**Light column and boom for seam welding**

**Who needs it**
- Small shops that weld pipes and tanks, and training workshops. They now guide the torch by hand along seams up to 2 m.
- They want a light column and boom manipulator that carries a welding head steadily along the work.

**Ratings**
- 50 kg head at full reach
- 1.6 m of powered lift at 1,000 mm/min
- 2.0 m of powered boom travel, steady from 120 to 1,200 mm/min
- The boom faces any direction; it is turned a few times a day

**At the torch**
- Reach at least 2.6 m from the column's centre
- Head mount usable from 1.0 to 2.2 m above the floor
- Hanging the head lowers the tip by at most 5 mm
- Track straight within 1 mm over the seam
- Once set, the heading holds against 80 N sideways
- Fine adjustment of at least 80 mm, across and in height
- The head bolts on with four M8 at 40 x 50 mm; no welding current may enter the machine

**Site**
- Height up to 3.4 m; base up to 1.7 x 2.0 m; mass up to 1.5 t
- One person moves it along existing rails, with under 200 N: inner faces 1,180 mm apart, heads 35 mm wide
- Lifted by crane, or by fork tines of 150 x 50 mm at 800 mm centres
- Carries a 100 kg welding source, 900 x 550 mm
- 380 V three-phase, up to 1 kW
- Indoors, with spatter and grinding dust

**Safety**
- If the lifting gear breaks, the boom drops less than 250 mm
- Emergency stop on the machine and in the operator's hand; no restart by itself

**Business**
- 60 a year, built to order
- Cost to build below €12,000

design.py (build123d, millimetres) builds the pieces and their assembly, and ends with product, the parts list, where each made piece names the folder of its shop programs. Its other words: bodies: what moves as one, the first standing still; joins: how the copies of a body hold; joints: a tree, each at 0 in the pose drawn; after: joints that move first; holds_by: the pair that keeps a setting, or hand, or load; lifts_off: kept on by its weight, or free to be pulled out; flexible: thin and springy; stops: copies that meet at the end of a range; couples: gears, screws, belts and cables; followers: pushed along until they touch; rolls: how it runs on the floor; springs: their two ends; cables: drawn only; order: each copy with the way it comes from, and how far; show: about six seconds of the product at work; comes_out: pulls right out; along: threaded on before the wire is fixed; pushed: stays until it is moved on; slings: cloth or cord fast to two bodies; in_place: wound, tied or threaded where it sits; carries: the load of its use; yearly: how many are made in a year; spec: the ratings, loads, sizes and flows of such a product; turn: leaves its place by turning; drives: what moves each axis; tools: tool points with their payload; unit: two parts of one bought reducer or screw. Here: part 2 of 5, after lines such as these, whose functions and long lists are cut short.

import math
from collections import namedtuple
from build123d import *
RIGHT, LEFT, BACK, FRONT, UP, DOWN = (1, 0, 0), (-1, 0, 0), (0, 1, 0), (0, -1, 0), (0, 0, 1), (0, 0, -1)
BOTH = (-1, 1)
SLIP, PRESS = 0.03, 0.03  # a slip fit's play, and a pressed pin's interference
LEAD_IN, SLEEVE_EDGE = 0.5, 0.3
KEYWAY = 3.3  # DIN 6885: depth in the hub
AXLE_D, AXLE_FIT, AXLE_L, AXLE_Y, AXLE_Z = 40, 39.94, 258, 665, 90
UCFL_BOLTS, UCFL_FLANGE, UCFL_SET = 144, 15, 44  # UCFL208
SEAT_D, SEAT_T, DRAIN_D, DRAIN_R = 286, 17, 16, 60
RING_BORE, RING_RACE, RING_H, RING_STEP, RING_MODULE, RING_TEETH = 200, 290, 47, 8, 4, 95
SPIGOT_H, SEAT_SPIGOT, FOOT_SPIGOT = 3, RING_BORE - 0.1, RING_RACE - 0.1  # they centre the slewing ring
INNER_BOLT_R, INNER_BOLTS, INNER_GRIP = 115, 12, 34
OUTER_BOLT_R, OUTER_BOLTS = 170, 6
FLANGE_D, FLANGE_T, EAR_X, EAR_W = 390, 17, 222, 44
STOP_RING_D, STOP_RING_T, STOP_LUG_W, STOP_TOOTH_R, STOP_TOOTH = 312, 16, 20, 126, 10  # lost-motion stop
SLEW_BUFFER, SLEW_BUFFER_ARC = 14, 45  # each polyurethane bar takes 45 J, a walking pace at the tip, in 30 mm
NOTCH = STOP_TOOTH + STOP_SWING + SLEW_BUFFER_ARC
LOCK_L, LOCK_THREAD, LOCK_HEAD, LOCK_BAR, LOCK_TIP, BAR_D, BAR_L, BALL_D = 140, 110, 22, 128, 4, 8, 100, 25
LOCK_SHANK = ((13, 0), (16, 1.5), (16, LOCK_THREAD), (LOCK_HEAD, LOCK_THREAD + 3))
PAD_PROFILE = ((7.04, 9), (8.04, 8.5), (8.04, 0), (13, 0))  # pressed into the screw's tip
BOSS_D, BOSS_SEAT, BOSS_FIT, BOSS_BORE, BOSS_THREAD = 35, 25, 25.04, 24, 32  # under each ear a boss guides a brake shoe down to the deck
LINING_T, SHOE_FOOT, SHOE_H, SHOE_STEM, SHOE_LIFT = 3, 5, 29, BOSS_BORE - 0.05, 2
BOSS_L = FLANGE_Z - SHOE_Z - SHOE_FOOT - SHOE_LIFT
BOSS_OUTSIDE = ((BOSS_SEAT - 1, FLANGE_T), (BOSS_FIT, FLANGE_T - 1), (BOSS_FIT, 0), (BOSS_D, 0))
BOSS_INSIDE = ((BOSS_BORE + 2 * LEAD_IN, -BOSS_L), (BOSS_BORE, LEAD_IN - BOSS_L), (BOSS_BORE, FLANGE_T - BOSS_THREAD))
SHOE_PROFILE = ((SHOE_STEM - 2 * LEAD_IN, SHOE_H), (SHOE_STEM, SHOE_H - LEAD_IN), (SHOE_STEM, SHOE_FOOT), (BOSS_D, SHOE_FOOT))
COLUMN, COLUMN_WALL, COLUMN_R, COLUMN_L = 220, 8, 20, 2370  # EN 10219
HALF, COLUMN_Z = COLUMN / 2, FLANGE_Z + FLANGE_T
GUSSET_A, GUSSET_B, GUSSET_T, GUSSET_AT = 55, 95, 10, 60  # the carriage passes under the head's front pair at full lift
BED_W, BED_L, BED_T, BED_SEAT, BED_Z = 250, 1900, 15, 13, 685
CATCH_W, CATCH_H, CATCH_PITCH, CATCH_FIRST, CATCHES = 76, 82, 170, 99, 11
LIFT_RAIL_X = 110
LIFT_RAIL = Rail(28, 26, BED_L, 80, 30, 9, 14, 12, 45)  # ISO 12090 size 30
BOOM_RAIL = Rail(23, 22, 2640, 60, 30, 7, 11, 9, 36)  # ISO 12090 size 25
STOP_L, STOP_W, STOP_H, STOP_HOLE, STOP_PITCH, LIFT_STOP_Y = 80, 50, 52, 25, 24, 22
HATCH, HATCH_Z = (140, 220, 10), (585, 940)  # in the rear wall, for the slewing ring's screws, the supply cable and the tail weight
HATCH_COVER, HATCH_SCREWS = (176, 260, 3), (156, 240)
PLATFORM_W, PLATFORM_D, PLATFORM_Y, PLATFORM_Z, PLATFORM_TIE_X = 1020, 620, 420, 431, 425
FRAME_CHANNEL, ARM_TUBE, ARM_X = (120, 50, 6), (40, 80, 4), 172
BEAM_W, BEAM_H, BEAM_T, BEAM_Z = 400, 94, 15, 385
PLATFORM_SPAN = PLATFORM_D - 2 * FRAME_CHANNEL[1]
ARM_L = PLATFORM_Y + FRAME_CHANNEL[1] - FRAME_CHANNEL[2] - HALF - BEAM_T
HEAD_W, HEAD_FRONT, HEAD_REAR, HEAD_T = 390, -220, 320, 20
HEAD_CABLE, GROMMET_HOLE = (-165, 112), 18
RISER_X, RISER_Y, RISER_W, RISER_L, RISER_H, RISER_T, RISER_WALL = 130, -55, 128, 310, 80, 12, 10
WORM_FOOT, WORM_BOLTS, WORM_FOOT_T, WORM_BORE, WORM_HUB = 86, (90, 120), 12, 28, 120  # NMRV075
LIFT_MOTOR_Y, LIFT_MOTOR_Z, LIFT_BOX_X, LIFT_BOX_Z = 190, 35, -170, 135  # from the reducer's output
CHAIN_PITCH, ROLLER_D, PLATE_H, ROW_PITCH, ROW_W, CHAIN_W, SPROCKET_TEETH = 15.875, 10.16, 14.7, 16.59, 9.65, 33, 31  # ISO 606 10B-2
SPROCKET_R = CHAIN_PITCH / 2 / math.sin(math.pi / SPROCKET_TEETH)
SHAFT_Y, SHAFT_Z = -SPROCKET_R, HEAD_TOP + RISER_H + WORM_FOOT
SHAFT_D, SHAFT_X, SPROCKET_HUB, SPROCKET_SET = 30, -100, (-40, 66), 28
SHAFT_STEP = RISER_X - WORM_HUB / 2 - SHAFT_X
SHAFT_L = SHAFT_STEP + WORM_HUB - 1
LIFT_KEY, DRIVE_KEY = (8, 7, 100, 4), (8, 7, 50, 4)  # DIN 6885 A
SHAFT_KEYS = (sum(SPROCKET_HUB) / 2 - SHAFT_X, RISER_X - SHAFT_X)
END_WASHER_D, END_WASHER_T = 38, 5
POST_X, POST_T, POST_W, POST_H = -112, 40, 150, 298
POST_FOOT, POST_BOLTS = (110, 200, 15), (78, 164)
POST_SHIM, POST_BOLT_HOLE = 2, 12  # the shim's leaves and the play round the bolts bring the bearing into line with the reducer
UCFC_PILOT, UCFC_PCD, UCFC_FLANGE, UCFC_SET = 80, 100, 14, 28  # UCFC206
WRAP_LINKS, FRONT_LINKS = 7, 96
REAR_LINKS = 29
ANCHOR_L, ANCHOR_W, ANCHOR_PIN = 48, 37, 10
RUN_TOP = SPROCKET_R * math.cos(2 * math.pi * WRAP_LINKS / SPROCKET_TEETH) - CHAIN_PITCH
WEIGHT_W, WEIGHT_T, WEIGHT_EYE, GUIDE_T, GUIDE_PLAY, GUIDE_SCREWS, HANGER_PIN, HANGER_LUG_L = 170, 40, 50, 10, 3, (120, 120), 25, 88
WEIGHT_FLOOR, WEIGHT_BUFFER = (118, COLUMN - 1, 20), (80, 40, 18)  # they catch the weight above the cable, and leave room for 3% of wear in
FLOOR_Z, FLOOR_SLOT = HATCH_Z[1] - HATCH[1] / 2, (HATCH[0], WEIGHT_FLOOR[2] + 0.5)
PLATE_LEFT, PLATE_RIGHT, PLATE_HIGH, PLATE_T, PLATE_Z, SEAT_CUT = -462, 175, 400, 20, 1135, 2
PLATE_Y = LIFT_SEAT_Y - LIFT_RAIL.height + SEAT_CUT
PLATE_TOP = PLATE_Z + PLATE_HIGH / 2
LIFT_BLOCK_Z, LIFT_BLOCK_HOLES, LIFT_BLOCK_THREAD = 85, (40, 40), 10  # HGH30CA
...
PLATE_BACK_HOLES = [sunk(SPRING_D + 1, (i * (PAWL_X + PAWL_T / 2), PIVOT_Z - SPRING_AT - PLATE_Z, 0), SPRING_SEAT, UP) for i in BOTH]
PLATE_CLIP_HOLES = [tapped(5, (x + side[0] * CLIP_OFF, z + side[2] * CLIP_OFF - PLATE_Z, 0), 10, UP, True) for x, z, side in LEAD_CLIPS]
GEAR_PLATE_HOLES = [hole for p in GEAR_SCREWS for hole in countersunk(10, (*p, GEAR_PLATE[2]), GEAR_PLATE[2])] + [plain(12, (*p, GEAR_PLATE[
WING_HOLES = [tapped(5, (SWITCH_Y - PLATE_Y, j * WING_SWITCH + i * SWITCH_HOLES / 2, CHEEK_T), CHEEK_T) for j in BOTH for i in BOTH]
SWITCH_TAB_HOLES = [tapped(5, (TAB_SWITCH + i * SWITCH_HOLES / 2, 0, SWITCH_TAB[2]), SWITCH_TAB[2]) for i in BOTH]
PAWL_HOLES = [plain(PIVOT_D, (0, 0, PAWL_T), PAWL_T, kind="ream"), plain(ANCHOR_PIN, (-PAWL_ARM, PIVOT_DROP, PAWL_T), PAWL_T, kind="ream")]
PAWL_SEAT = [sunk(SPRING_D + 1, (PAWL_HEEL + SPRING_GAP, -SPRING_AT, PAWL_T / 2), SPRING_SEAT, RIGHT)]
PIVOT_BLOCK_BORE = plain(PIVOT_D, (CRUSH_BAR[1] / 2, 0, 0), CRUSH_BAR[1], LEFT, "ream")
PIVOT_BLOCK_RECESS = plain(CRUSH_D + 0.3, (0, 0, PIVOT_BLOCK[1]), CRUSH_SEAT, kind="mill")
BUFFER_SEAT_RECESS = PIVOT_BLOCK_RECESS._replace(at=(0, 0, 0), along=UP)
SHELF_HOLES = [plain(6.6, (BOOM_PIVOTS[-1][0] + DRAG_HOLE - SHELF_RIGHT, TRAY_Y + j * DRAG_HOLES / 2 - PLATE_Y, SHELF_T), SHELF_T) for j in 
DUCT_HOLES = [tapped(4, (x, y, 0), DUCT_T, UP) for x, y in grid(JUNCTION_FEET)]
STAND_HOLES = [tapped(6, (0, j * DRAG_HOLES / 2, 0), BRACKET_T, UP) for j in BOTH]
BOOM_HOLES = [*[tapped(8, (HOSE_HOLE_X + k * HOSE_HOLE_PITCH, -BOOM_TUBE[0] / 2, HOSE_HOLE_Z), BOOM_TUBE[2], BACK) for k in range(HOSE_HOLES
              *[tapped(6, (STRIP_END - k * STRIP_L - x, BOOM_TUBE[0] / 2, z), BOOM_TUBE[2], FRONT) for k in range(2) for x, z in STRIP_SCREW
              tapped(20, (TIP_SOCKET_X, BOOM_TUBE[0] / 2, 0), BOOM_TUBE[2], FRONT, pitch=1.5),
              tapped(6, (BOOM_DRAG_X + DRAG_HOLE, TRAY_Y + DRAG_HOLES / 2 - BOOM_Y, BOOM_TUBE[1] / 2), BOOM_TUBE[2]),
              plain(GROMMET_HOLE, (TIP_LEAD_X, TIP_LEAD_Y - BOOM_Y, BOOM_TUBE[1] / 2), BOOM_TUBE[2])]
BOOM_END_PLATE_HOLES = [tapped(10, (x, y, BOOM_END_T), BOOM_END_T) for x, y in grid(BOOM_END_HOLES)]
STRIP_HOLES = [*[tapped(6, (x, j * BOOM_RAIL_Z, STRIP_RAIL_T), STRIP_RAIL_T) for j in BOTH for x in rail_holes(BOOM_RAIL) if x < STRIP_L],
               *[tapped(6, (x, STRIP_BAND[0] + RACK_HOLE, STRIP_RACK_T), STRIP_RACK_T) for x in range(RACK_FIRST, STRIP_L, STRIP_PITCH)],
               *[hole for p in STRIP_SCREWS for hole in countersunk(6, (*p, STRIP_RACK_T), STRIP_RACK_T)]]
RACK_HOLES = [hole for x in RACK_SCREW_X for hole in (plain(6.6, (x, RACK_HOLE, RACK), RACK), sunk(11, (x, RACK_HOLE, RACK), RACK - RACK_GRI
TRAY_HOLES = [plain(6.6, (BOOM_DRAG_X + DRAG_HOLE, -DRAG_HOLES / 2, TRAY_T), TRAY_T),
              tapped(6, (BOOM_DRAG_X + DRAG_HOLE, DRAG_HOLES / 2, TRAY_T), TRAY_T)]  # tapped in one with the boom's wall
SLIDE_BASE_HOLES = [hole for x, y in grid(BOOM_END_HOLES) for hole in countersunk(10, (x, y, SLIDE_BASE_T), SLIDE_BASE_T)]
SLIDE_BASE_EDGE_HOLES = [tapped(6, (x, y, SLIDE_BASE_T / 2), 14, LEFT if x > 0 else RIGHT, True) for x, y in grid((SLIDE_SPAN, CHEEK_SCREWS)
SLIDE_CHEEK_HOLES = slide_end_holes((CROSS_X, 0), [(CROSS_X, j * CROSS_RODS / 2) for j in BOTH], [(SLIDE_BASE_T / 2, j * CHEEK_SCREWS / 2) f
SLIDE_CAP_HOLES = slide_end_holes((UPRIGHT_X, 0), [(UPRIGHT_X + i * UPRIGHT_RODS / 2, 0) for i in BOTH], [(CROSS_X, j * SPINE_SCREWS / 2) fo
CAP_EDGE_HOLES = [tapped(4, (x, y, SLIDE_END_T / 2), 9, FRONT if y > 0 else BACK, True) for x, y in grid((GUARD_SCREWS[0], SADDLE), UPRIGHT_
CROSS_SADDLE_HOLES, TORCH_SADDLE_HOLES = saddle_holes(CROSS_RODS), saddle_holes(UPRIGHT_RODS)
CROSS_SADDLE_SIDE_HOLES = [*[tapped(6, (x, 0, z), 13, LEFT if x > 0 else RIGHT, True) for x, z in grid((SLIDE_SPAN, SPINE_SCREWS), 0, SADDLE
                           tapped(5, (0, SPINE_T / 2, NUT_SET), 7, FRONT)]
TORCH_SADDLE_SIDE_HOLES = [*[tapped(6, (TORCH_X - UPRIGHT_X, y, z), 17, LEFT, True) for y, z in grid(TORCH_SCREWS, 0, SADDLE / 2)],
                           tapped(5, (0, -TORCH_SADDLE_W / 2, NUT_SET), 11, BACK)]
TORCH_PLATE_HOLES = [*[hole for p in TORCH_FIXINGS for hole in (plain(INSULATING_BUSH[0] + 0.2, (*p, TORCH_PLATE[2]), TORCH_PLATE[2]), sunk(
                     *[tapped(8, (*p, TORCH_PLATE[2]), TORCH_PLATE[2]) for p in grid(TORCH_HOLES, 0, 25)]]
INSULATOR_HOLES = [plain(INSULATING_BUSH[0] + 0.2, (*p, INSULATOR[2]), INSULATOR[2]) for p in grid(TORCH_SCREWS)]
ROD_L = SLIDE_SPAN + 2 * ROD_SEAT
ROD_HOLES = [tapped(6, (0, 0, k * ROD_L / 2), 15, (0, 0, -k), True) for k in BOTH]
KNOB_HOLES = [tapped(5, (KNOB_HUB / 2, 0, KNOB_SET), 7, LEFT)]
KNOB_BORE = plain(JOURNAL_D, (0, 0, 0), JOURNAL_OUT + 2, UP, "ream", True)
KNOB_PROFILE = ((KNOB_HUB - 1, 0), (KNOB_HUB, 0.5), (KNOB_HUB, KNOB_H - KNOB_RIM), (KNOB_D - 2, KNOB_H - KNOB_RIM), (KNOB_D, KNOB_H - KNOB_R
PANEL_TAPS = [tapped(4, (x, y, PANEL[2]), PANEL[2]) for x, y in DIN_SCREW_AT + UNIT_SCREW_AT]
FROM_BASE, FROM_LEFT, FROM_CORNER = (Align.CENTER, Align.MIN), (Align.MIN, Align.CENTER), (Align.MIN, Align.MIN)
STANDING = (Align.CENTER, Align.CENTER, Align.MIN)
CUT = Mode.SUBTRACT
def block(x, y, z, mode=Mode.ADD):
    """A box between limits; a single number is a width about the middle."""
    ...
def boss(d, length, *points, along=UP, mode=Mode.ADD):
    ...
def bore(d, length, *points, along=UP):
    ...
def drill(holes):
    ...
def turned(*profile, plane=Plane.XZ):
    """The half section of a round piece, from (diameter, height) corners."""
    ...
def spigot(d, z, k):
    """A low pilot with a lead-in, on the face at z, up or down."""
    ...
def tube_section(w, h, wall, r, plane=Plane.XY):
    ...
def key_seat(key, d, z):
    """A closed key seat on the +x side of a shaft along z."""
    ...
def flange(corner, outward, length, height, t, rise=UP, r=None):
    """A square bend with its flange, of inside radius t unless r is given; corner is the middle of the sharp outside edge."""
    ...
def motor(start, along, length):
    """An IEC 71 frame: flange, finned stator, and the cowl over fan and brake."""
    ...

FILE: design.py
# ---- Slew

def make_ring_seat():
    with BuildPart() as seat:
        with BuildSketch():
            Circle(SEAT_D / 2)
            Polygon((0, 0), *[polar(SEAT_D, 90 + i * NOTCH) for i in (-1, 0, 1)], align=None, mode=CUT)  # the stop ring's tooth swings here, between its buffers
            Circle(STOP_TOOTH_R)
        extrude(amount=SEAT_T)
        spigot(SEAT_SPIGOT, SEAT_T, 1)
        bore(DRAIN_D, SEAT_T + SPIGOT_H, *[(x, y, 0) for x, y in circle_of(DRAIN_R, 4)])
        drill(SEAT_HOLES)
    return seat.part


def make_stop_ring():  # gives way by the width of its own lug, so the column stops at a full half turn each way
    with BuildPart() as ring:
        with BuildSketch():
            Circle(STOP_RING_D / 2)
            Rectangle(STOP_LUG_W, OUTER_BOLT_R + 14, align=FROM_BASE)
            Circle(SEAT_D / 2 + 0.3, mode=CUT)
            Polygon((0, 0), *[polar(SEAT_D / 2 + 10, 90 + i * STOP_TOOTH) for i in BOTH], align=None)
            Circle(STOP_TOOTH_R + 0.5, mode=CUT)
        extrude(amount=STOP_RING_T)
    return ring.part


def make_slew_buffer():
    with BuildPart() as buffer:
        with BuildSketch(Plane.XZ):
            with Locations(((STOP_TOOTH_R + SEAT_D / 2) / 2, 0)):
                Rectangle(SLEW_BUFFER, SLEW_BUFFER, align=FROM_BASE)
        revolve(axis=Axis.Z, revolution_arc=SLEW_BUFFER_ARC)
    return buffer.part


def make_foot_flange():
    with BuildPart() as foot:
        with BuildSketch() as outline:
            Circle(FLANGE_D / 2)
            SlotCenterToCenter(2 * EAR_X, EAR_W)
            fillet(outline.vertices().filter_by(lambda v: abs(v.Y) > 1 and abs(v.X) < FLANGE_D / 2), 20)
        extrude(amount=FLANGE_T)
        spigot(FOOT_SPIGOT, 0, -1)
        with BuildSketch():
            RectangleRounded(COLUMN - 2 * COLUMN_WALL, COLUMN - 2 * COLUMN_WALL, COLUMN_R - COLUMN_WALL)  # the tail weight goes in here
        extrude(amount=FLANGE_T, both=True, mode=CUT)
        drill(FLANGE_HOLES)
    return foot.part


def make_lock_screw():
    with BuildPart() as screw:
        revolve(turned((0, 0), *LOCK_SHANK, (LOCK_HEAD, LOCK_L - 1), (LOCK_HEAD - 2, LOCK_L), (0, LOCK_L)), Axis.Z)
        drill(LOCK_HOLES)
    return screw.part


def make_lock_pad():
    with BuildPart() as pad:
        revolve(turned((0, -LOCK_TIP), (PAD_PROFILE[-1][0], -LOCK_TIP), *PAD_PROFILE[::-1], (0, PAD_PROFILE[0][1])), Axis.Z)
    return pad.part


def make_lock_boss():
    with BuildPart() as guide:
        revolve(turned((0, FLANGE_T), *BOSS_OUTSIDE, (BOSS_D, -BOSS_L), *BOSS_INSIDE, (0, BOSS_INSIDE[-1][1])), Axis.Z)
        drill([BOSS_HOLE])
    return guide.part


def make_lock_shoe():
    with BuildPart() as shoe:
        revolve(turned((0, 0), (BOSS_D, 0), *SHOE_PROFILE[::-1], (0, SHOE_H)), Axis.Z)
    return shoe.part


def make_lock_lining():
    with BuildPart() as lining:
        boss(BOSS_D, LINING_T)
    return lining.part


# ---- Column, platform and head

def make_column_tube():
    with BuildPart() as tube:
        extrude(tube_section(COLUMN, COLUMN, COLUMN_WALL, COLUMN_R), amount=COLUMN_L)
        with BuildSketch(Plane.XZ):
            with Locations(*[(0, z - COLUMN_Z) for z in HATCH_Z]):
                RectangleRounded(*HATCH)
        extrude(amount=-HALF, mode=CUT)
        with BuildSketch(Plane.XZ):
            with Locations((0, FLOOR_Z - COLUMN_Z)):
                SlotOverall(*FLOOR_SLOT, align=FROM_BASE)  # behind the rail bed, for the front end of the weight's floor
        extrude(amount=HALF, mode=CUT)
        drill(COLUMN_HOLES)
    return tube.part


def holed_plate(size, corner, holes, d):
    """A plate with round corners and four cut holes."""
    with BuildPart() as plate:
        with BuildSketch():
            RectangleRounded(*size[:2], corner)
            with Locations(*grid(holes)):
                Circle(d / 2, mode=CUT)
        extrude(amount=size[2])
    return plate.part


def make_hatch_cover():
    return holed_plate(HATCH_COVER, HATCH[2], HATCH_SCREWS, 6.6)


def make_gusset():
    with BuildPart() as gusset:
        with BuildSketch():
            Polygon((10, 0), (GUSSET_A, 0), (GUSSET_A, 10), (10, GUSSET_B), (0, GUSSET_B), (0, 10), align=None)  # the corner clears the seam
        extrude(amount=GUSSET_T)
    return gusset.part


def make_rail_bed():
    """Carries both lift rails against shoulders; its windows are the fall arrest's ladder."""
    with BuildPart() as bed:
        with BuildSketch():
            Rectangle(BED_W, BED_L, align=FROM_BASE)
            with Locations(*[(0, CATCH_FIRST + k * CATCH_PITCH) for k in range(CATCHES)]):
                RectangleRounded(CATCH_W, CATCH_H, 3, mode=CUT)
        extrude(amount=BED_T)
        for i in BOTH:
            block((i * (LIFT_RAIL_X - LIFT_RAIL.w / 2), i * BED_W / 2), (0, BED_L), (BED_SEAT, BED_T), CUT)
        drill(BED_HOLES)
    return bed.part


def stop_bar(height, holes, start=0):
    with BuildPart() as bar:
        with BuildSketch():
            with Locations((start, 0)):
                Rectangle(STOP_L - start, STOP_W, align=FROM_LEFT)
        extrude(amount=height)
        drill(holes)
    return bar.part


def make_stop_block():
    return stop_bar(STOP_H, STOP_HOLES)


def make_platform_beam():
    with BuildPart() as beam:
        with BuildSketch():
            RectangleRounded(BEAM_W, BEAM_H, 4)
        extrude(amount=BEAM_T)
    return beam.part


def make_platform_arm():
    with BuildPart() as arm:
        extrude(tube_section(*ARM_TUBE, 2 * ARM_TUBE[2]), amount=ARM_L)
        drill(ARM_VENT)
    return arm.part


def frame_channel(length):
    """Its back lies at y = 0, and its flanges point to +y."""
    w, h, wall = FRAME_CHANNEL
    with BuildPart() as member:
        with BuildSketch():
            Rectangle(w, h, align=FROM_BASE)
            with Locations((0, wall)):
                Rectangle(w - 2 * wall, h, align=FROM_BASE, mode=CUT)
        extrude(amount=length / 2, both=True)
    return member.part


def make_platform_rail():
    return frame_channel(PLATFORM_W)


def make_platform_tie():
    return frame_channel(PLATFORM_SPAN)


def make_cabinet_bar():
    with BuildPart() as bar:
        Box(*MOUNT_BAR, align=STANDING)
        drill(MOUNT_BAR_HOLES)
    return bar.part


def make_head_plate():
    with BuildPart() as head:
        with BuildSketch():
            with Locations((0, HEAD_FRONT)):
                RectangleRounded(HEAD_W, HEAD_REAR - HEAD_FRONT, 5, align=FROM_BASE)
            with Locations((0, 2 * SHAFT_Y)):
                RectangleRounded(56, 44, 10, mode=CUT)  # the chain's front run
            RectangleRounded(100, 44, 10, mode=CUT)  # its rear run, with room to draw the connecting pin
            with Locations(*[(i * (HEAD_W / 2 - 38), HEAD_REAR - 38) for i in BOTH]):
                Circle(12, mode=CUT)  # for two shackles
        extrude(amount=HEAD_T)
        drill(HEAD_HOLES)
    return head.part


def make_riser_wall():
    with BuildPart() as wall:
        with BuildSketch():
            Rectangle(RISER_L, RISER_H - RISER_T, align=FROM_BASE)
        extrude(amount=RISER_WALL)
    return wall.part


def make_riser_top():
    with BuildPart() as top:
        with BuildSketch():
            Rectangle(RISER_W, RISER_L)
        extrude(amount=RISER_T)
        drill(RISER_HOLES)
    return top.part


def make_bearing_post():
    with BuildPart() as post:
        with BuildSketch():
            Rectangle(POST_W, POST_H, align=FROM_BASE)
        extrude(amount=POST_T)
        drill(POST_HOLES)
    return post.part


def make_post_foot():
    return holed_plate(POST_FOOT, 5, POST_BOLTS, POST_BOLT_HOLE)


def make_post_shim():  # laminated in leaves of 0.05, which are peeled off or added until the shaft turns freely
    return holed_plate((*POST_FOOT[:2], POST_SHIM), 5, POST_BOLTS, POST_BOLT_HOLE)


def make_lift_shaft():
    big, small = SHAFT_D - SLIP, WORM_BORE - SLIP
    with BuildPart() as shaft:
        revolve(turned((0, 0), (big - 2, 0), (big, 1), (big, SHAFT_STEP), (small, SHAFT_STEP), (small, SHAFT_L - 1), (small - 2, SHAFT_L), (0, SHAFT_L)), Axis.Z)
        for d, z in zip((SHAFT_D, WORM_BORE), SHAFT_KEYS):
            key_seat(LIFT_KEY, d, z)
        drill(LIFT_SHAFT_HOLES)
    return shaft.part


def make_end_washer():
    with BuildPart() as washer:
        with BuildSketch():
            Circle(END_WASHER_D / 2)
            Circle(5.5, mode=CUT)
        extrude(amount=END_WASHER_T)
    return washer.part


# ---- Tail weight

def make_weight_slab():
    with BuildPart() as slab:
        with BuildSketch():
            RectangleRounded(WEIGHT_W, WEIGHT_W, 20)
            Circle(WEIGHT_EYE / 2, mode=CUT)  # to lift it by
        extrude(amount=WEIGHT_T)
        drill(WEIGHT_HOLES)
    return slab.part


def make_weight_guide():
    width = COLUMN - 2 * COLUMN_WALL - GUIDE_PLAY
    with BuildPart() as guide:
        with BuildSketch():
            RectangleRounded(width, width, 20)
            Circle(WEIGHT_EYE / 2, mode=CUT)
            with PolarLocations(width / 2 - 5, 4):
                RectangleRounded(20, 60, 3, align=FROM_LEFT, mode=CUT)  # clears the tube's seam, whichever side it is on
        extrude(amount=GUIDE_T)
        drill(GUIDE_HOLES)
    return guide.part


def make_weight_floor():  # lies in a slot of the front wall and on the upper hatch's sill
    with BuildPart() as floor:
        Box(*WEIGHT_FLOOR, align=STANDING)
        fillet(floor.edges().filter_by(Axis.Z), 3)
        drill(WEIGHT_FLOOR_HOLES)
    return floor.part


def make_weight_buffer():
    d, high, stud = WEIGHT_BUFFER
    with BuildPart() as buffer:
        revolve(turned((0, -stud), (12, -stud), (12, 0), (d, 0), (d, high - 2), (d - 4, high), (0, high)), Axis.Z)
    return buffer.part


def make_hanger_lug():
    with BuildPart() as lug:
        with BuildSketch():
            Polygon((0, 0), (HANGER_LUG_L / 2, 0), (HANGER_LUG_L / 2, 12), (15, HANGER_PIN + 16), (0, HANGER_PIN + 16), align=None)
            mirror(about=Plane.YZ)
        extrude(amount=PAWL_T)
        drill(HANGER_LUG_HOLES)
    return lug.part


# ---- Carriage

def make_carriage_plate():
    with BuildPart() as plate:
        with BuildSketch():
            with Locations((PLATE_LEFT, 0)):
                Rectangle(PLATE_RIGHT - PLATE_LEFT, PLATE_HIGH, align=FROM_LEFT)
            with Locations((PINION_X, PINION_Z - PLATE_Z)):
                Circle(PINION_WAY / 2, mode=CUT)
        extrude(amount=PLATE_T)
        with BuildSketch():
            with Locations((-LIFT_RAIL_X, 0), (LIFT_RAIL_X, 0)):
                Rectangle(BLOCK_SEAT, PLATE_HIGH)
        extrude(amount=SEAT_CUT, mode=CUT)
        with BuildSketch():
            with Locations(RELIEF_AT):
                RectangleRounded(*ANCHOR_RELIEF[:3])
        extrude(amount=ANCHOR_RELIEF[3], mode=CUT)
        with BuildSketch(Plane.XY.offset(PLATE_T)):
            with Locations(*BOOM_SEATS):
                RectangleRounded(*BOOM_SEAT)
        extrude(amount=-SEAT_CUT, mode=CUT)
        drill(PLATE_FRONT_HOLES + PLATE_BACK_HOLES + PLATE_CLIP_HOLES)
    return plate.part


def make_gear_plate():  # carries the boom's drive; the play round its bolts sets the mesh
    with BuildPart() as plate:
        with BuildSketch():
            with Locations(GEAR_MIDDLE):
                RectangleRounded(*GEAR_PLATE[:2], 8)
        extrude(amount=GEAR_PLATE[2])
        spigot(GEAR_SPIGOT, 0, -1)
        bore(GEAR_PLATE_BORE, GEAR_PLATE[2] + SPIGOT_H, (0, 0, -SPIGOT_H))
        drill(GEAR_PLATE_HOLES)
    return plate.part


def make_carriage_cheek():
    with BuildPart() as cheek:
        with BuildSketch() as outline:
            Rectangle(CHEEK_D, PLATE_HIGH, align=FROM_LEFT)
            fillet(outline.vertices().group_by(Axis.X)[-1], 5)
            with Locations((CHEEK_LEAD_Y - PLATE_Y + PLATE_T, LEAD_Z - PLATE_Z)):
                Circle(GROMMET_HOLE / 2, mode=CUT)  # for a switch's lead
        extrude(amount=CHEEK_T)
    return cheek.part


def make_carriage_wing():
    with BuildPart() as wing:
        with BuildSketch() as outline:
            Rectangle(WING_REAR - PLATE_Y, WING_H, align=FROM_LEFT)
            fillet(outline.vertices().group_by(Axis.X)[-1], 3)
            with Locations((0, PIVOT_Z - PLATE_Z)):
                SlotCenterToCenter(-2 * PAWL_HEEL, WING_NOTCH, mode=CUT)  # the pawls' pivot goes in here
        extrude(amount=CHEEK_T)
        drill(WING_HOLES)
    return wing.part


def make_switch_tab():
    with BuildPart() as tab:
        with BuildSketch():
            with Locations((0, 10)):
                Rectangle(*SWITCH_TAB[:2], align=(Align.MIN, Align.MAX))
        extrude(amount=SWITCH_TAB[2])
        drill(SWITCH_TAB_HOLES)
    return tab.part


def make_pawl():  # the chain's pull holds its heel on the carriage plate; let go, its toe swings into the ladder
    back, head, top = PAWL_HEEL + SPRING_GAP, -PAWL_ARM - PAWL_EYE, PIVOT_DROP + PAWL_EYE
    rake = (PAWL_TOE - PAWL_HEEL) * math.tan(math.radians(PAWL_SWING))  # swung in, the toe lies flat on its sill
    with BuildPart() as pawl:
        with BuildSketch() as outline:
            Polygon((head, top), (head, PIVOT_DROP - PAWL_EYE), (back, -25), (back, 40 - PAWL_L), (PAWL_HEEL, 30 - PAWL_L), (PAWL_HEEL, rake - PAWL_L), (PAWL_TOE, -PAWL_L),
                    (PAWL_TOE, PAWL_NOSE - PAWL_L), (PAWL_TOE - PAWL_NOSE, 2 * PAWL_NOSE - PAWL_L), (PAWL_TOE, PAWL_EYE), (PAWL_EYE - PAWL_ARM, top), align=None)
            fillet(outline.vertices().group_by(Axis.Y)[-1], 10)
        extrude(amount=PAWL_T)
        drill(PAWL_HOLES + PAWL_SEAT)
    return pawl.part


def make_pawl_lug():  # its slot guides the pivot while the tubes fold
    top, fall = PLATE_TOP - PIVOT_Z, (PAWL_TOE - PAWL_HEEL) * math.tan(math.radians(HEADROOM_SLOPE))
    with BuildPart() as lug:
        with BuildSketch() as outline:
            Polygon((PAWL_HEEL, top), (PAWL_HEEL, top - PAWL_LUG_L), (PAWL_TOE, top - PAWL_LUG_L), (PAWL_TOE, top - fall), align=None)
            fillet(outline.vertices().group_by(Axis.X)[-1], 4)
            with Locations((0, (CRUSH_STROKE - SLOT_OVERRUN) / 2)):
                SlotCenterToCenter(CRUSH_STROKE + SLOT_OVERRUN, PIVOT_D + 0.2, rotation=90, mode=CUT)
        extrude(amount=PAWL_LUG_T)
    return lug.part


def crush_bar(back, ends, holes):
    """A length of flat bar at one end of a crush tube, about the tube's axis."""
    with BuildPart() as bar:
        block(CRUSH_BAR[1], (back, back + CRUSH_BAR[0]), ends)
        drill(holes)
    return bar.part


def make_pivot_block():
    return crush_bar(PIVOT_BLOCK_BACK, PIVOT_BLOCK, [PIVOT_BLOCK_BORE, PIVOT_BLOCK_RECESS])


def make_buffer_seat():
    with BuildPart() as seat:
        add(crush_bar(PAWL_HEEL, (0, BUFFER_SEAT_H), [BUFFER_SEAT_RECESS]))
        split(bisect_by=Plane(origin=(0, PAWL_HEEL, BUFFER_SEAT_H), z_dir=(0, *polar(1, 90 - HEADROOM_SLOPE))), keep=Keep.BOTTOM)
    return seat.part


def make_crush_tube():  # renewed, with the springs, after a catch
    with BuildPart() as tube:
        boss(CRUSH_D, CRUSH_L)
        bore(CRUSH_D - 2 * CRUSH_WALL, CRUSH_L)
    return tube.part


def make_pawl_pivot():
    (d, z, w), (head, high) = CLIP_GROOVE, PIVOT_HEAD
    with BuildPart() as pivot:
        revolve(turned((0, -high), (head, -high), (head, 0), (PIVOT_PIN, 0), (PIVOT_PIN, z), (d, z), (d, z + w), (PIVOT_END, z + w),
                       (PIVOT_END, PIVOT_L - 1), (PIVOT_END - 2, PIVOT_L), (0, PIVOT_L)), Axis.Z)
    return pivot.part


def sleeve(outside, inside, length):
    with BuildPart() as ring:
        boss(outside, length)
        bore(inside, length)
        chamfer(ring.edges().filter_by(GeomType.CIRCLE), 0.3)
    return ring.part


def make_pawl_spacer():
    return sleeve(*PAWL_SPACER)


def make_pawl_spring():
    with BuildPart() as spring:
        boss(SPRING_D, SPRING_L)
        bore(SPRING_D - 2 * SPRING_WIRE, SPRING_L)
    return spring.part


def make_shelf_post():
    with BuildPart() as post:
        with BuildSketch():
            Rectangle(SHELF_RIGHT - PLATE_LEFT, SHELF_Z - SHELF_T - PLATE_TOP, align=FROM_CORNER)
            with Locations((0, SHELF_Z - SHELF_T - PLATE_TOP)):
                Rectangle(PLATE_LEFT - SHELF_LEFT, SHELF_RIB, align=Align.MAX)
        extrude(amount=PLATE_T)
    return post.part


def make_shelf():
    with BuildPart() as shelf:
        with BuildSketch() as outline:
            Rectangle(SHELF_RIGHT - SHELF_LEFT, PLATE_Y - SHELF_FRONT, align=Align.MAX)
            fillet(outline.vertices().group_by(Axis.X)[0], 6)
        extrude(amount=SHELF_T)
        drill(SHELF_HOLES)
    return shelf.part


def make_duct():
    """The hood over the drag chain's mouth, lying on its top, about the junction box's middle."""
    t = DUCT_T
    left, right = DUCT_LEFT - JUNCTION_X, SHELF_RIGHT - DUCT_IN - JUNCTION_X
    rear, front = JUNCTION_Y - PLATE_Y + DUCT_IN, JUNCTION_Y - SHELF_FRONT - DUCT_IN
    x, y = right - 3 * t, front - 3 * t  # the bends stop short of the corner
    with BuildPart() as duct:
        with BuildSketch():
            Polygon((left, rear), (x + t, rear), (x + t, y), (x, y), (x, y + t), (left, y + t), align=None)
            with Locations((FLOOR_GLAND[0], -FLOOR_GLAND[1])):
                Circle(15, mode=CUT)  # passes a gland
        extrude(amount=t)
        flange((right, (rear + y) / 2, 0), RIGHT, y - rear, DUCT_H, t)
        flange(((left + x) / 2, front, 0), BACK, x - left, DUCT_H, t)
        block((left, DUCT_MOUTH - JUNCTION_X), (front - t, front), (DUCT_LIP, DUCT_H), CUT)
        block((x, right - t - 0.5), (front - t, front), (3 * t, DUCT_H))  # both walls run on to close the corner
        block((right - t, right), (y, front - t - 0.5), (3 * t, DUCT_H))
        drill(DUCT_HOLES)
    return duct.part


def chain_bracket(reach, leg):
    """An angle with a drag chain's end on its flat leg."""
    with BuildPart() as bracket:
        block(BRACKET_H, (-DRAG_W / 2, reach - BRACKET_T - BRACKET_R), (0, BRACKET_T))
        flange((0, reach, 0), BACK, BRACKET_H, leg, BRACKET_T, r=BRACKET_R)
        drill(STAND_HOLES)
    return bracket.part


def make_chain_stand():
    return chain_bracket(HALF + BRACKET_T - LIFT_DRAG_Y, 180)


def make_chain_arm():
    return chain_bracket(LIFT_DRAG_Y - PLATE_Y, 115)


def make_pinion_shaft():
    base, root, tip, seat = PINION_R * math.cos(math.radians(20)), PINION_R - 1.25 * MODULE, PINION_R + MODULE, GEAR_BORE - SLIP

    def half_tooth(r):
        """Half the angle that an involute tooth fills at a radius."""
        roll = math.acos(base / r)
        return math.degrees((math.pi * MODULE / 2 - BACKLASH) / 2 / PINION_R + math.tan(math.radians(20)) - math.radians(20) - math.tan(roll) + roll)

    radii = [base + (tip - base) * (k / 5) ** 2 for k in range(6)]
    with BuildPart() as shaft:
        with BuildSketch(mode=Mode.PRIVATE) as tooth:
            with BuildLine():
                flanks = [Spline(*[polar(r, j * half_tooth(r)) for r in radii]) for j in BOTH]
                ThreePointArc(flanks[0] @ 1, (tip, 0), flanks[1] @ 1)
                Polyline(flanks[0] @ 0, *[polar(root - 1, j * half_tooth(base)) for j in BOTH], flanks[1] @ 0)
            make_face()
        with BuildSketch():
            Circle(root)
            with PolarLocations(0, PINION_TEETH):
                add(tooth.sketch)
        extrude(amount=PINION_W)
        revolve(turned((0, PINION_W), (PINION_NECK, PINION_W), (PINION_NECK, PINION_STEP), (seat, PINION_STEP), (seat, PINION_L - 1), (seat - 2, PINION_L), (0, PINION_L)), Axis.Z)
        key_seat(DRIVE_KEY, GEAR_BORE, PINION_STEP + GEAR_HUB / 2)
        drill(PINION_HOLES)
    return shaft.part


# ---- Boom

def make_boom_tube():
    with BuildPart() as tube:
        extrude(tube_section(*BOOM_TUBE, 2 * BOOM_TUBE[2], Plane.YZ.offset(BOOM_REAR)), amount=BOOM_FRONT - BOOM_REAR)
        drill(BOOM_HOLES)
    return tube.part

def make_boom_end_plate():
    with BuildPart() as plate:
        with BuildSketch():
            RectangleRounded(*BOOM_TUBE[:2], 2 * BOOM_TUBE[2])
        extrude(amount=BOOM_END_T)
        drill(BOOM_END_PLATE_HOLES)
    return plate.part


def make_rail_strip():
    with BuildPart() as strip:
        with BuildSketch():
            Rectangle(STRIP_L, STRIP_W, align=FROM_LEFT)
        extrude(amount=STRIP_T)
        for j in BOTH:
            block((0, STRIP_L), (j * (BOOM_RAIL_Z - BOOM_RAIL.w / 2), j * STRIP_W / 2), (STRIP_RAIL_T, STRIP_T), CUT)
        block((0, STRIP_L), STRIP_BAND, (STRIP_RACK_T, STRIP_T), CUT)  # the rack's seat, and room for the pinion
        drill(STRIP_HOLES)
    return strip.part


def make_strip_bedding():
    with BuildPart() as bedding:
        block((0, STRIP_L), STRIP_W, (-BEDDING_T, 0))
        bore(7, BEDDING_T, *[(*p, 0) for p in STRIP_SCREWS], along=DOWN)
    return bedding.part


def make_rack():  # ISO 53 teeth; each end lies in the middle of a gap
    pitch, slope = math.pi * MODULE, math.tan(math.radians(20))
    gap = [(i * (pitch / 4 + y * slope), RACK - MODULE + y) for i, y in ((-1, MODULE), (-1, -1.25 * MODULE), (1, -1.25 * MODULE), (1, MODULE))]
    teeth, root = [(k * pitch + x, y) for k in range(RACK_TEETH + 1) for x, y in gap][2:-2], gap[1][1]
    with BuildPart() as rack:
        with BuildSketch():
            Polygon((0, root), (0, 0), (RACK_L, 0), (RACK_L, root), *teeth[::-1], align=None)
        extrude(amount=RACK)
        drill(RACK_HOLES)
    return rack.part


def make_trip_cam():
    return sleeve(CAM_D, CAM_BORE, CAM_L)


def make_cam_pad():
    with BuildPart() as pad:
        boss(CAM_PAD_D, PAD_T)
        drill(CAM_PAD_HOLES)
    return pad.part


def make_stop_pad():
    return stop_bar(PAD_T, STOP_PAD_HOLES, PAD_BACK)


def channel(start, end):
    with BuildPart() as tray:
        block((start, end), TRAY_W - 4 * TRAY_T, (0, TRAY_T))
        for j in BOTH:
            flange(((start + end) / 2, j * TRAY_W / 2, 0), (0, j, 0), end - start, TRAY_H, TRAY_T)
    return tray.part


def make_rear_tray():
    return channel(TRAY_REAR, TRAY_SEAM)


def make_front_tray():
    with BuildPart() as tray:
        add(channel(TRAY_SEAM, TRAY_FRONT))
        bore(GROMMET_HOLE, TRAY_T, (TIP_LEAD_X, TIP_LEAD_Y - TRAY_Y, 0))  # the tip's lead goes into the boom here
        drill(TRAY_HOLES)
    return tray.part


def make_tray_brace():
    r = 2 * BOOM_TUBE[2]
    with BuildPart() as brace:
        with BuildSketch():
            Polygon((0, 0), (BRACE_OUT, 0), (BRACE_OUT, r / 2), (r / 2, BRACE_H), (0, BRACE_H), align=None)
        extrude(amount=BRACE_T)
    return brace.part


# ---- Tip slides

def slide_block(limits, t, holes):
    (x0, x1), (y0, y1) = limits
    with BuildPart() as piece:
        with BuildSketch():
            with Locations((x0, y0)):
                RectangleRounded(x1 - x0, y1 - y0, SLIDE_CORNER, align=FROM_CORNER)
        extrude(amount=t)
        drill(holes)
    return piece.part


def make_slide_base():
    return slide_block(SLIDE_BASE, SLIDE_BASE_T, SLIDE_BASE_HOLES + SLIDE_BASE_EDGE_HOLES)


def make_slide_cheek():
    return slide_block(SLIDE_CHEEK, SLIDE_END_T, SLIDE_CHEEK_HOLES)


def make_slide_cap():
    return slide_block(SLIDE_CAP, SLIDE_END_T, SLIDE_CAP_HOLES + CAP_EDGE_HOLES)


def make_slide_guard():
    return holed_plate(GUARD, SLIDE_CORNER, GUARD_SCREWS, 4.5)


def make_cross_saddle():
    return slide_block(CROSS_SADDLE, SADDLE, CROSS_SADDLE_HOLES + CROSS_SADDLE_SIDE_HOLES)


def make_torch_saddle():
    return slide_block(TORCH_SADDLE, SADDLE, TORCH_SADDLE_HOLES + TORCH_SADDLE_SIDE_HOLES)


def make_torch_plate():
    return slide_block(TORCH_FACE, TORCH_PLATE[2], TORCH_PLATE_HOLES)


def make_torch_insulator():
    return slide_block(INSULATOR_FACE, INSULATOR[2], INSULATOR_HOLES)


def make_slide_rod():
    with BuildPart() as rod:
        Cylinder(ROD_D / 2, ROD_L)
        drill(ROD_HOLES)
    return rod.part


def make_slide_knob():
    with BuildPart() as knob:
        revolve(turned((0, 0), *KNOB_PROFILE, (KNOB_D, KNOB_H - 1), (KNOB_D - 2, KNOB_H), (0, KNOB_H)), Axis.Z)
        drill([KNOB_BORE, *KNOB_HOLES])
    return knob.part


# ---- Cabinet

def make_cabinet_shell():
    t, high = CABINET_T, CABINET_H - 2 * CABINET_T
    with BuildPart() as shell:
        with BuildSketch():
            Rectangle(CABINET_W - 4 * t, high)
            with Locations(*grid(PANEL_HOLES)):
                Circle(3.3, mode=CUT)
            with Locations(*grid(MOUNT_HOLES)):
                Circle(4.5, mode=CUT)
        extrude(amount=t)
        for i in BOTH:
            side, vent = i * CABINET_W / 2, -i * VENT_Y  # the fan low on the right; the outlet high on the left
            flange((side, 0, 0), (i, 0, 0), high, CABINET_D - 2 * t, t)
            flange((side, 0, CABINET_D), UP, high, CABINET_LIP, t, rise=(-i, 0, 0))
            with BuildSketch(Plane.YZ.offset(side)):
                with Locations((vent, VENT_Z)):
                    RectangleRounded(VENT_CUT, VENT_CUT, 2)
                with Locations(*grid((VENT_HOLES, VENT_HOLES), vent, VENT_Z)):
                    Circle(1.6)
            extrude(amount=-i * t, mode=CUT)
    return shell.part


def make_cabinet_roof():
    t = CABINET_T
    with BuildPart() as roof:
        lip = CABINET_W - 2 * CABINET_LIP - 1
        with BuildSketch():
            RectangleRounded(CABINET_W, CABINET_D, 2 * t, align=FROM_BASE)
            with Locations((0, CABINET_D)):
                Rectangle(lip + 4, 8 * t, mode=CUT)  # bend reliefs
            Rectangle(lip, CABINET_D - 2 * t, align=FROM_BASE)
        extrude(amount=t)
        flange((0, CABINET_D, 0), BACK, lip, CABINET_LIP, t)
    return roof.part


def make_cabinet_floor():
    with BuildPart() as floor:
        add(make_cabinet_roof())
        bore(GLAND_HOLE, CABINET_T, *[(-x, GLAND_Z, 0) for x in (*GLAND_X, WELD_SOCKET_X)])
    return floor.part


def make_cabinet_door():  # lies on its face
    t = CABINET_T
    with BuildPart() as door:
        with BuildSketch():
            Rectangle(DOOR_W - 4 * t, DOOR_H - 6 * t)
            Rectangle(DOOR_W - 6 * t, DOOR_H - 4 * t)
            with Locations((-LATCH_X, 0), *[(x, BUTTON_Y) for x in BUTTON_X]):
                Circle(BUTTON_HOLE / 2, mode=CUT)
        extrude(amount=t)
        for i in BOTH:
            flange((i * DOOR_W / 2, 0, 0), (i, 0, 0), DOOR_H - 6 * t, DOOR_D, t)
            flange((0, i * DOOR_H / 2, 0), (0, i, 0), DOOR_W - 6 * t, DOOR_D, t)
            block((i * (DOOR_W / 2 - t), i * DOOR_W / 2), DOOR_H - 2 * t - 0.5, (3 * t, DOOR_D))  # the rims run on to the corners, which are welded shut
            block(DOOR_W - 2 * t - 0.5, (i * (DOOR_H / 2 - t), i * DOOR_H / 2), (3 * t, DOOR_D))
    return door.part


def make_door_tab():
    with BuildPart() as tab:
        with BuildSketch() as outline:
            Rectangle(*DOOR_TAB[:2], align=FROM_BASE)
            fillet(outline.vertices().group_by(Axis.Y)[-1], 4)
        extrude(amount=DOOR_TAB[2])
    return tab.part


def make_mounting_panel():
    with BuildPart() as panel:
        with BuildSketch():
            RectangleRounded(*PANEL[:2], 4)
            with Locations(*grid(PANEL_HOLES)):
                Circle(3.3, mode=CUT)
        extrude(amount=PANEL[2])
        drill(PANEL_TAPS)
    return panel.part


# ---- Bought bearings, guides and drives

def make_wheel_bearing():
    with BuildPart() as housing:
        with BuildSketch():
            Circle(50)
            with Locations(*[(i * UCFL_BOLTS / 2, 0) for i in BOTH]):
                Circle(16)
            Polygon((-79, -14), (-24, -43.5), (24, -43.5), (79, -14), (79, 14), (24, 43.5), (-24, 43.5), (-79, 14), align=None)
        extrude(amount=UCFL_FLANGE)
        revolve(turned((0, 0), (96, 0), (96, 30), (88, 36), (76, 36), (76, 32), (0, 32)), Axis.Z)
        boss(7, 60, (0, 0, 23), along=BACK)  # grease nipple
        bore(53, 36)
        bore(16, UCFL_FLANGE, *[(i * UCFL_BOLTS / 2, 0, 0) for i in BOTH])
    return housing.part


def bearing_ring(d, outside, z, screw, screw_z):
    with BuildPart() as ring:
        revolve(turned((d, z[0] + 1), (d + 2, z[0]), (outside, z[0]), (outside, z[1]), (d + 2, z[1]), (d, z[1] - 1)), Axis.Z)
        bore(screw, outside, (0, 0, screw_z), along=RIGHT)
    return ring.part


def make_wheel_bearing_ring():
    return bearing_ring(AXLE_D, 52.9, (2, 51), 8, UCFL_SET)


def make_head_bearing():
    with BuildPart() as housing:
        revolve(turned((41, -8), (UCFC_PILOT - 0.05, -8), (UCFC_PILOT - 0.05, 0), (125, 0), (125, UCFC_FLANGE - 3), (119, UCFC_FLANGE), (80, UCFC_FLANGE), (74, 23), (41, 23)), Axis.Z)
        bore(12, UCFC_FLANGE, *[(x, y, 0) for x, y in circle_of(UCFC_PCD / 2, 4, 45)])
    return housing.part


def make_head_bearing_ring():
    return bearing_ring(SHAFT_D, 40.9, (-5, 33), 6, UCFC_SET)


def make_slew_inner_ring():
    race = RING_RACE - 0.1
    with BuildPart() as ring:
        revolve(turned((RING_BORE, 0), (race, 0), (race, 18), (race + 20, 28), (race, 38), (race, RING_H), (RING_BORE, RING_H)), Axis.Z)
        with Locations(*[(x, y, RING_H) for x, y in INNER_BOLT_AT]):
            CounterBoreHole(6.75, 10, RING_H - INNER_GRIP)
    return ring.part


def make_slew_outer_ring():
    m, r = RING_MODULE, RING_MODULE * RING_TEETH / 2
    with BuildPart() as ring:
        with BuildSketch(Plane.XY.offset(RING_STEP)):
            Circle(r - 1.25 * m)
            with PolarLocations(r - 1.5 * m, RING_TEETH):
                Trapezoid(2.66 * m, 2.5 * m, 70, rotation=-90, align=FROM_BASE)
        extrude(amount=RING_H)
        revolve(turned((0, 0), (RING_RACE, 0), (RING_RACE, 18), (RING_RACE + 20, 28), (RING_RACE, 38), (RING_RACE, 60), (0, 60)), Axis.Z, mode=CUT)
        bore(16, RING_H, *[(x, y, RING_STEP) for x, y in OUTER_BOLT_AT])
    return ring.part


def rail_section(rail, play=0.0):
    w, h = rail.w / 2 + play, rail.h + play
    side = [(w, 0), (w, 0.3 * rail.h), (w - 3, 0.42 * rail.h), (w - 3, 0.58 * rail.h), (w, 0.7 * rail.h), (w, h - 2), (w - 2, h)]
    with BuildSketch(Plane.XZ) as section:
        Polygon(*side, *[(-x, z) for x, z in side[::-1]], align=None)
    return section.sketch


def profile_rail(rail):
    with BuildPart() as bar:
        extrude(rail_section(rail), amount=rail.length, dir=BACK)
        with Locations(*[(0, y, rail.h) for y in rail_holes(rail)]):
            CounterBoreHole(rail.hole / 2, rail.sink / 2, rail.sink_depth, rail.h)
    return bar.part


def make_lift_rail():
    return profile_rail(LIFT_RAIL)


def make_boom_rail():
    return profile_rail(BOOM_RAIL)


def make_lift_block():
    top = LIFT_RAIL.height
    with BuildPart() as runner:
        block(60, 70, (6, top))
        block(58, 97, (6.5, top - 2))  # end caps and wipers
        extrude(rail_section(LIFT_RAIL, 0.04), amount=50, both=True, mode=CUT)
        bore(8, LIFT_BLOCK_THREAD, *[(x, y, top) for x, y in grid(LIFT_BLOCK_HOLES)], along=DOWN)
    return runner.part


def make_boom_block():
    top = BOOM_RAIL.height
    with BuildPart() as runner:
        block(70, 58, (top - BOOM_BLOCK_GRIP, top))
        block(46, 84, (5.5, top - 2))
        extrude(rail_section(BOOM_RAIL, 0.04), amount=50, both=True, mode=CUT)
        bore(6.8, BOOM_BLOCK_GRIP, *[(x, y, top) for x, y in grid(BOOM_BLOCK_HOLES)], along=DOWN)
    return runner.part


def make_lift_gearmotor():
    with BuildPart() as drive:
        block(72, 166, (-WORM_FOOT + 5, 112))
        fillet(drive.edges().filter_by(Axis.X), 22)
        block(112, 172, (-WORM_FOOT, WORM_FOOT_T - WORM_FOOT))
        block(72, 172, (107, 119))
        for j in BOTH:
            block(92, (j * 74, j * 86), (-WORM_FOOT, 119))  # mounting faces
        boss(100, 112, (-56, 0, 0), along=RIGHT)
        with BuildSketch(Plane.YZ):
            with PolarLocations(56, 6, 30):
                Rectangle(14, 5, align=Align.MAX)
            with Locations((0, 86)):
                with GridLocations(16, 0, 6, 1):
                    Rectangle(4, 46)
        extrude(amount=43, both=True)  # ribs
        boss(80, 66, (0, 86, 75), along=BACK)  # adaptor to the first stage
        block(100, (LIFT_MOTOR_Y - 39, LIFT_MOTOR_Y + 39), (4, 125))
        boss(50, 140, (-70, LIFT_MOTOR_Y, LIFT_MOTOR_Z), along=RIGHT)
        motor((-70, LIFT_MOTOR_Y, LIFT_MOTOR_Z), LEFT, 315)
        block((LIFT_BOX_X - 48, LIFT_BOX_X + 48), (LIFT_MOTOR_Y - 45, LIFT_MOTOR_Y + 45), (LIFT_MOTOR_Z + 50, LIFT_BOX_Z + 20))  # terminal box
        block((LIFT_BOX_X - 54, LIFT_BOX_X + 54), (LIFT_MOTOR_Y - 50, LIFT_MOTOR_Y + 50), (LIFT_BOX_Z + 20, LIFT_BOX_Z + 32))
        boss(22, 20, (LIFT_BOX_X, LIFT_MOTOR_Y + 45, LIFT_BOX_Z), along=BACK)
        bore(45, 112, (-56, 0, 0), along=RIGHT)
        bore(11.5, WORM_FOOT_T, *[(x, y, -WORM_FOOT) for x, y in grid(WORM_BOLTS)])
    return drive.part


def hollow_shaft(d, outside, length):
    with BuildPart() as hub:
        Cylinder(outside / 2 - 0.05, length)
        Cylinder(d / 2, length, mode=CUT)
        block((0, d / 2 + KEYWAY), DRIVE_KEY[0], length, CUT)
    return hub.part


def make_lift_output():
    return hollow_shaft(WORM_BORE, 45, WORM_HUB)


def make_boom_gearmotor():
    x = -GEAR_CENTRES
    with BuildPart() as drive:
        block((-84, 60), 72, 120)
        fillet(drive.edges().filter_by(Axis.Y), 12)
        boss(100, 94, (0, 43, 0), along=FRONT)
        boss(62, GEAR_OUT, along=FRONT)
        with BuildSketch(Plane.XZ.offset(GEAR_OUT)):
            Circle(62.5)
            Rectangle(110, 110, mode=Mode.INTERSECT)
            with Locations(*GEAR_SCREWS):
                Circle(5.5, mode=CUT)
        extrude(amount=-GEAR_FLANGE_T)
        bore(GEAR_PILOT, 5, (0, -GEAR_OUT, 0), along=BACK)
        boss(70, 25, (x, 0, 58))
        boss(118, 80, (x, 0, 80))  # helical first stage
        motor((x, 0, 160), UP, 330)
        block((x - 36, x + 36), (BOOM_BOX_Y - 34, -55), (BOOM_BOX_Z - 90, BOOM_BOX_Z + 40))
        boss(22, 18, (x - 36, BOOM_BOX_Y, BOOM_BOX_Z), along=LEFT)
        boss(18, 85, (x, 0, BOOM_FAN_Z), along=LEFT)  # the fan's own gland
        bore(40, 200, (0, 100, 0), along=FRONT)
    return drive.part


def make_boom_output():
    return hollow_shaft(GEAR_BORE, 40, GEAR_HUB)


def make_sprocket():
    with BuildPart() as sprocket:
        with BuildSketch(*[Plane.XY.offset(k * ROW_PITCH / 2) for k in BOTH]):
            Circle(SPROCKET_R + 4)
            with PolarLocations(SPROCKET_R, SPROCKET_TEETH):
                Circle(ROLLER_D / 2 + 0.3, mode=CUT)
                Polygon((-1.5, -5), (6, -8), (6, 8), (-1.5, 5), align=None, mode=CUT)
        extrude(amount=4.5, both=True)
        boss(2 * SPROCKET_R - 20, ROW_PITCH, (0, 0, -ROW_PITCH / 2))
        boss(64, 42)
        boss(50, SPROCKET_HUB[1] - SPROCKET_HUB[0], (0, 0, SPROCKET_HUB[0]))
        bore(SHAFT_D, SPROCKET_HUB[1] - SPROCKET_HUB[0], (0, 0, SPROCKET_HUB[0]))
        block((0, SHAFT_D / 2 + KEYWAY), LIFT_KEY[0], SPROCKET_HUB, CUT)
        bore(8, 32, (0, 0, SPROCKET_SET), along=RIGHT)
    return sprocket.part


def make_lift_chain():
    """About the sprocket's axis: x up, y to the front."""
    front, rear = ([(RUN_TOP - k * CHAIN_PITCH, j * SPROCKET_R) for k in range(links + 1)] for j, links in ((1, FRONT_LINKS), (-1, REAR_LINKS)))
    pins = rear[::-1] + [polar(SPROCKET_R, k * 360 / SPROCKET_TEETH) for k in range(-WRAP_LINKS, WRAP_LINKS + 1)] + front
    outer_links = [Location(((a[0] + b[0]) / 2, (a[1] + b[1]) / 2), math.degrees(math.atan2(b[1] - a[1], b[0] - a[0]))) for a, b in zip(pins[::2], pins[1::2])]
    inner = CHAIN_W / 2 - 1.6
    with BuildPart() as chain:
        with BuildSketch() as band:  # straight-sided plates
            Circle(SPROCKET_R + PLATE_H / 2)
            Circle(SPROCKET_R - PLATE_H / 2, mode=CUT)
            split(bisect_by=Plane.YZ)
            for run in (front, rear):
                with Locations((0, run[0][1])):
                    Rectangle(PLATE_H / 2 - run[-1][0], PLATE_H, align=(Align.MAX, Align.CENTER))
        extrude(amount=(ROW_PITCH - ROW_W) / 2, both=True)
        for k in BOTH:
            extrude(Pos(0, 0, k * inner) * band.sketch, amount=inner - (ROW_PITCH + ROW_W) / 2, dir=(0, 0, -k))
            with BuildSketch(Plane.XY.offset(k * inner)):
                with Locations(*outer_links):
                    SlotCenterToCenter(CHAIN_PITCH, PLATE_H - 1.5)
            extrude(amount=1.6 * k)
        with Locations(*pins[1:-1]):
            Cylinder(ROLLER_D / 2, 2 * inner - 1)
        with Locations(pins[0], pins[-1]):
            Cylinder(ROLLER_D / 4, 2 * inner - 1)  # the connecting pins pass through the anchors
    return chain.part


def make_chain_anchor():
    with BuildPart() as anchor:
        block((-12, ANCHOR_L - 9), 18, ANCHOR_W)
        fillet(anchor.edges().filter_by(Axis.Z).group_by(Axis.X)[0], 8)
        with BuildSketch(*[Plane.XY.offset(k * ROW_PITCH / 2) for k in BOTH]):
            with Locations((ANCHOR_L - 8, 0)):
                SlotCenterToCenter(16, PLATE_H)
        extrude(amount=4.6, both=True)
        bore(ANCHOR_PIN + 0.1, ANCHOR_W, (0, 0, -ANCHOR_W / 2))
        bore(ROLLER_D / 2 + 0.1, ANCHOR_W, (ANCHOR_L, 0, -ANCHOR_W / 2))
    return anchor.part


def make_anchor_pin():
    """Tight in both cheeks, so that the two pawls swing as one; the anchor turns on it."""
    with BuildPart() as pin:
        Cylinder((ANCHOR_PIN + PRESS) / 2, 2 * (PAWL_X + PAWL_T))
        chamfer(pin.edges().filter_by(GeomType.CIRCLE), LEAD_IN)
    return pin.part


def drag_chain(headings):
    points, skin = pivots(headings), 1.4
    turns = [points[0], *[p for p, a, b in zip(points[1:], headings, headings[1:]) if a != b], points[-1]]
    with BuildPart() as chain:
        for inset, mode in ((0, Mode.ADD), (skin, CUT)):
            with BuildSketch():
                for a, b in zip(turns, turns[1:]):
                    SlotCenterPoint(((a[0] + b[0]) / 2, (a[1] + b[1]) / 2), b, DRAG_H - 2 * inset)
            extrude(amount=DRAG_W / 2 - inset, both=True, mode=mode)
        with Locations(*points):
            Cylinder(DRAG_H / 2 + 2, DRAG_W - 16, mode=CUT)  # gaps between the lids
            Cylinder(7, DRAG_W, mode=CUT)
        with BuildSketch():
            with Locations(*[Location(p, heading) for p, heading in zip(points[1:-1], headings[1:])]):
                SlotArc(Edge.make_circle(28, start_angle=-60, end_angle=60), 2.5)  # where the side plates lap
        extrude(amount=DRAG_W / 2, both=True, mode=CUT)
    return chain.part


def make_boom_drag_chain():
    return drag_chain(BOOM_DRAG)


def make_lift_drag_chain():
    return drag_chain(LIFT_LOOP)


def make_drag_chain_end():
    with BuildPart() as end:
        with BuildSketch(Plane.XZ):
            Circle(DRAG_H / 2 - 3)
            Polygon((0, 3 - DRAG_H / 2), (36, -DRAG_H / 2), (85, -DRAG_H / 2), (85, 10), (0, DRAG_H / 2 - 3), align=None)
        extrude(amount=DRAG_W / 2 + 3.5, both=True)
        block((-40, 36), DRAG_W, DRAG_H, CUT)
        block((36, 85), DRAG_W, (DRAG_FOOT - DRAG_H / 2, DRAG_H), CUT)
        for j in BOTH:
            boss(13.9, 4, (0, j * DRAG_W / 2, 0), along=(0, -j, 0))
        bore(6.6, DRAG_FOOT, *[(DRAG_HOLE, j * DRAG_HOLES / 2, -DRAG_H / 2) for j in BOTH])
    return end.part


def make_lead_screw():
    half, journal = SLIDE_SPAN / 2 + THRUST_SEAT - THRUST_T - SCREW_END_PLAY / 2, JOURNAL_D - 0.04
    low, top = -SLIDE_SPAN / 2 - SLIDE_END_T - 6, SLIDE_SPAN / 2 + SLIDE_END_T + JOURNAL_OUT
    with BuildPart() as screw:
        revolve(turned((0, low), (journal - 1, low), (journal, low + 0.5), (journal, -half), (LEAD_D - 0.1, -half), (LEAD_D - 0.1, half),
                       (journal, half), (journal, top - 0.5), (journal - 1, top), (0, top)), Axis.Z)
        block((JOURNAL_D / 2 - 1, JOURNAL_D), JOURNAL_D, (top - 13, top), CUT)  # flat for the knob's screw
    return screw.part


def make_lead_nut():
    return sleeve(LEAD_NUT_D - SLIP, LEAD_D, LEAD_NUT_L)
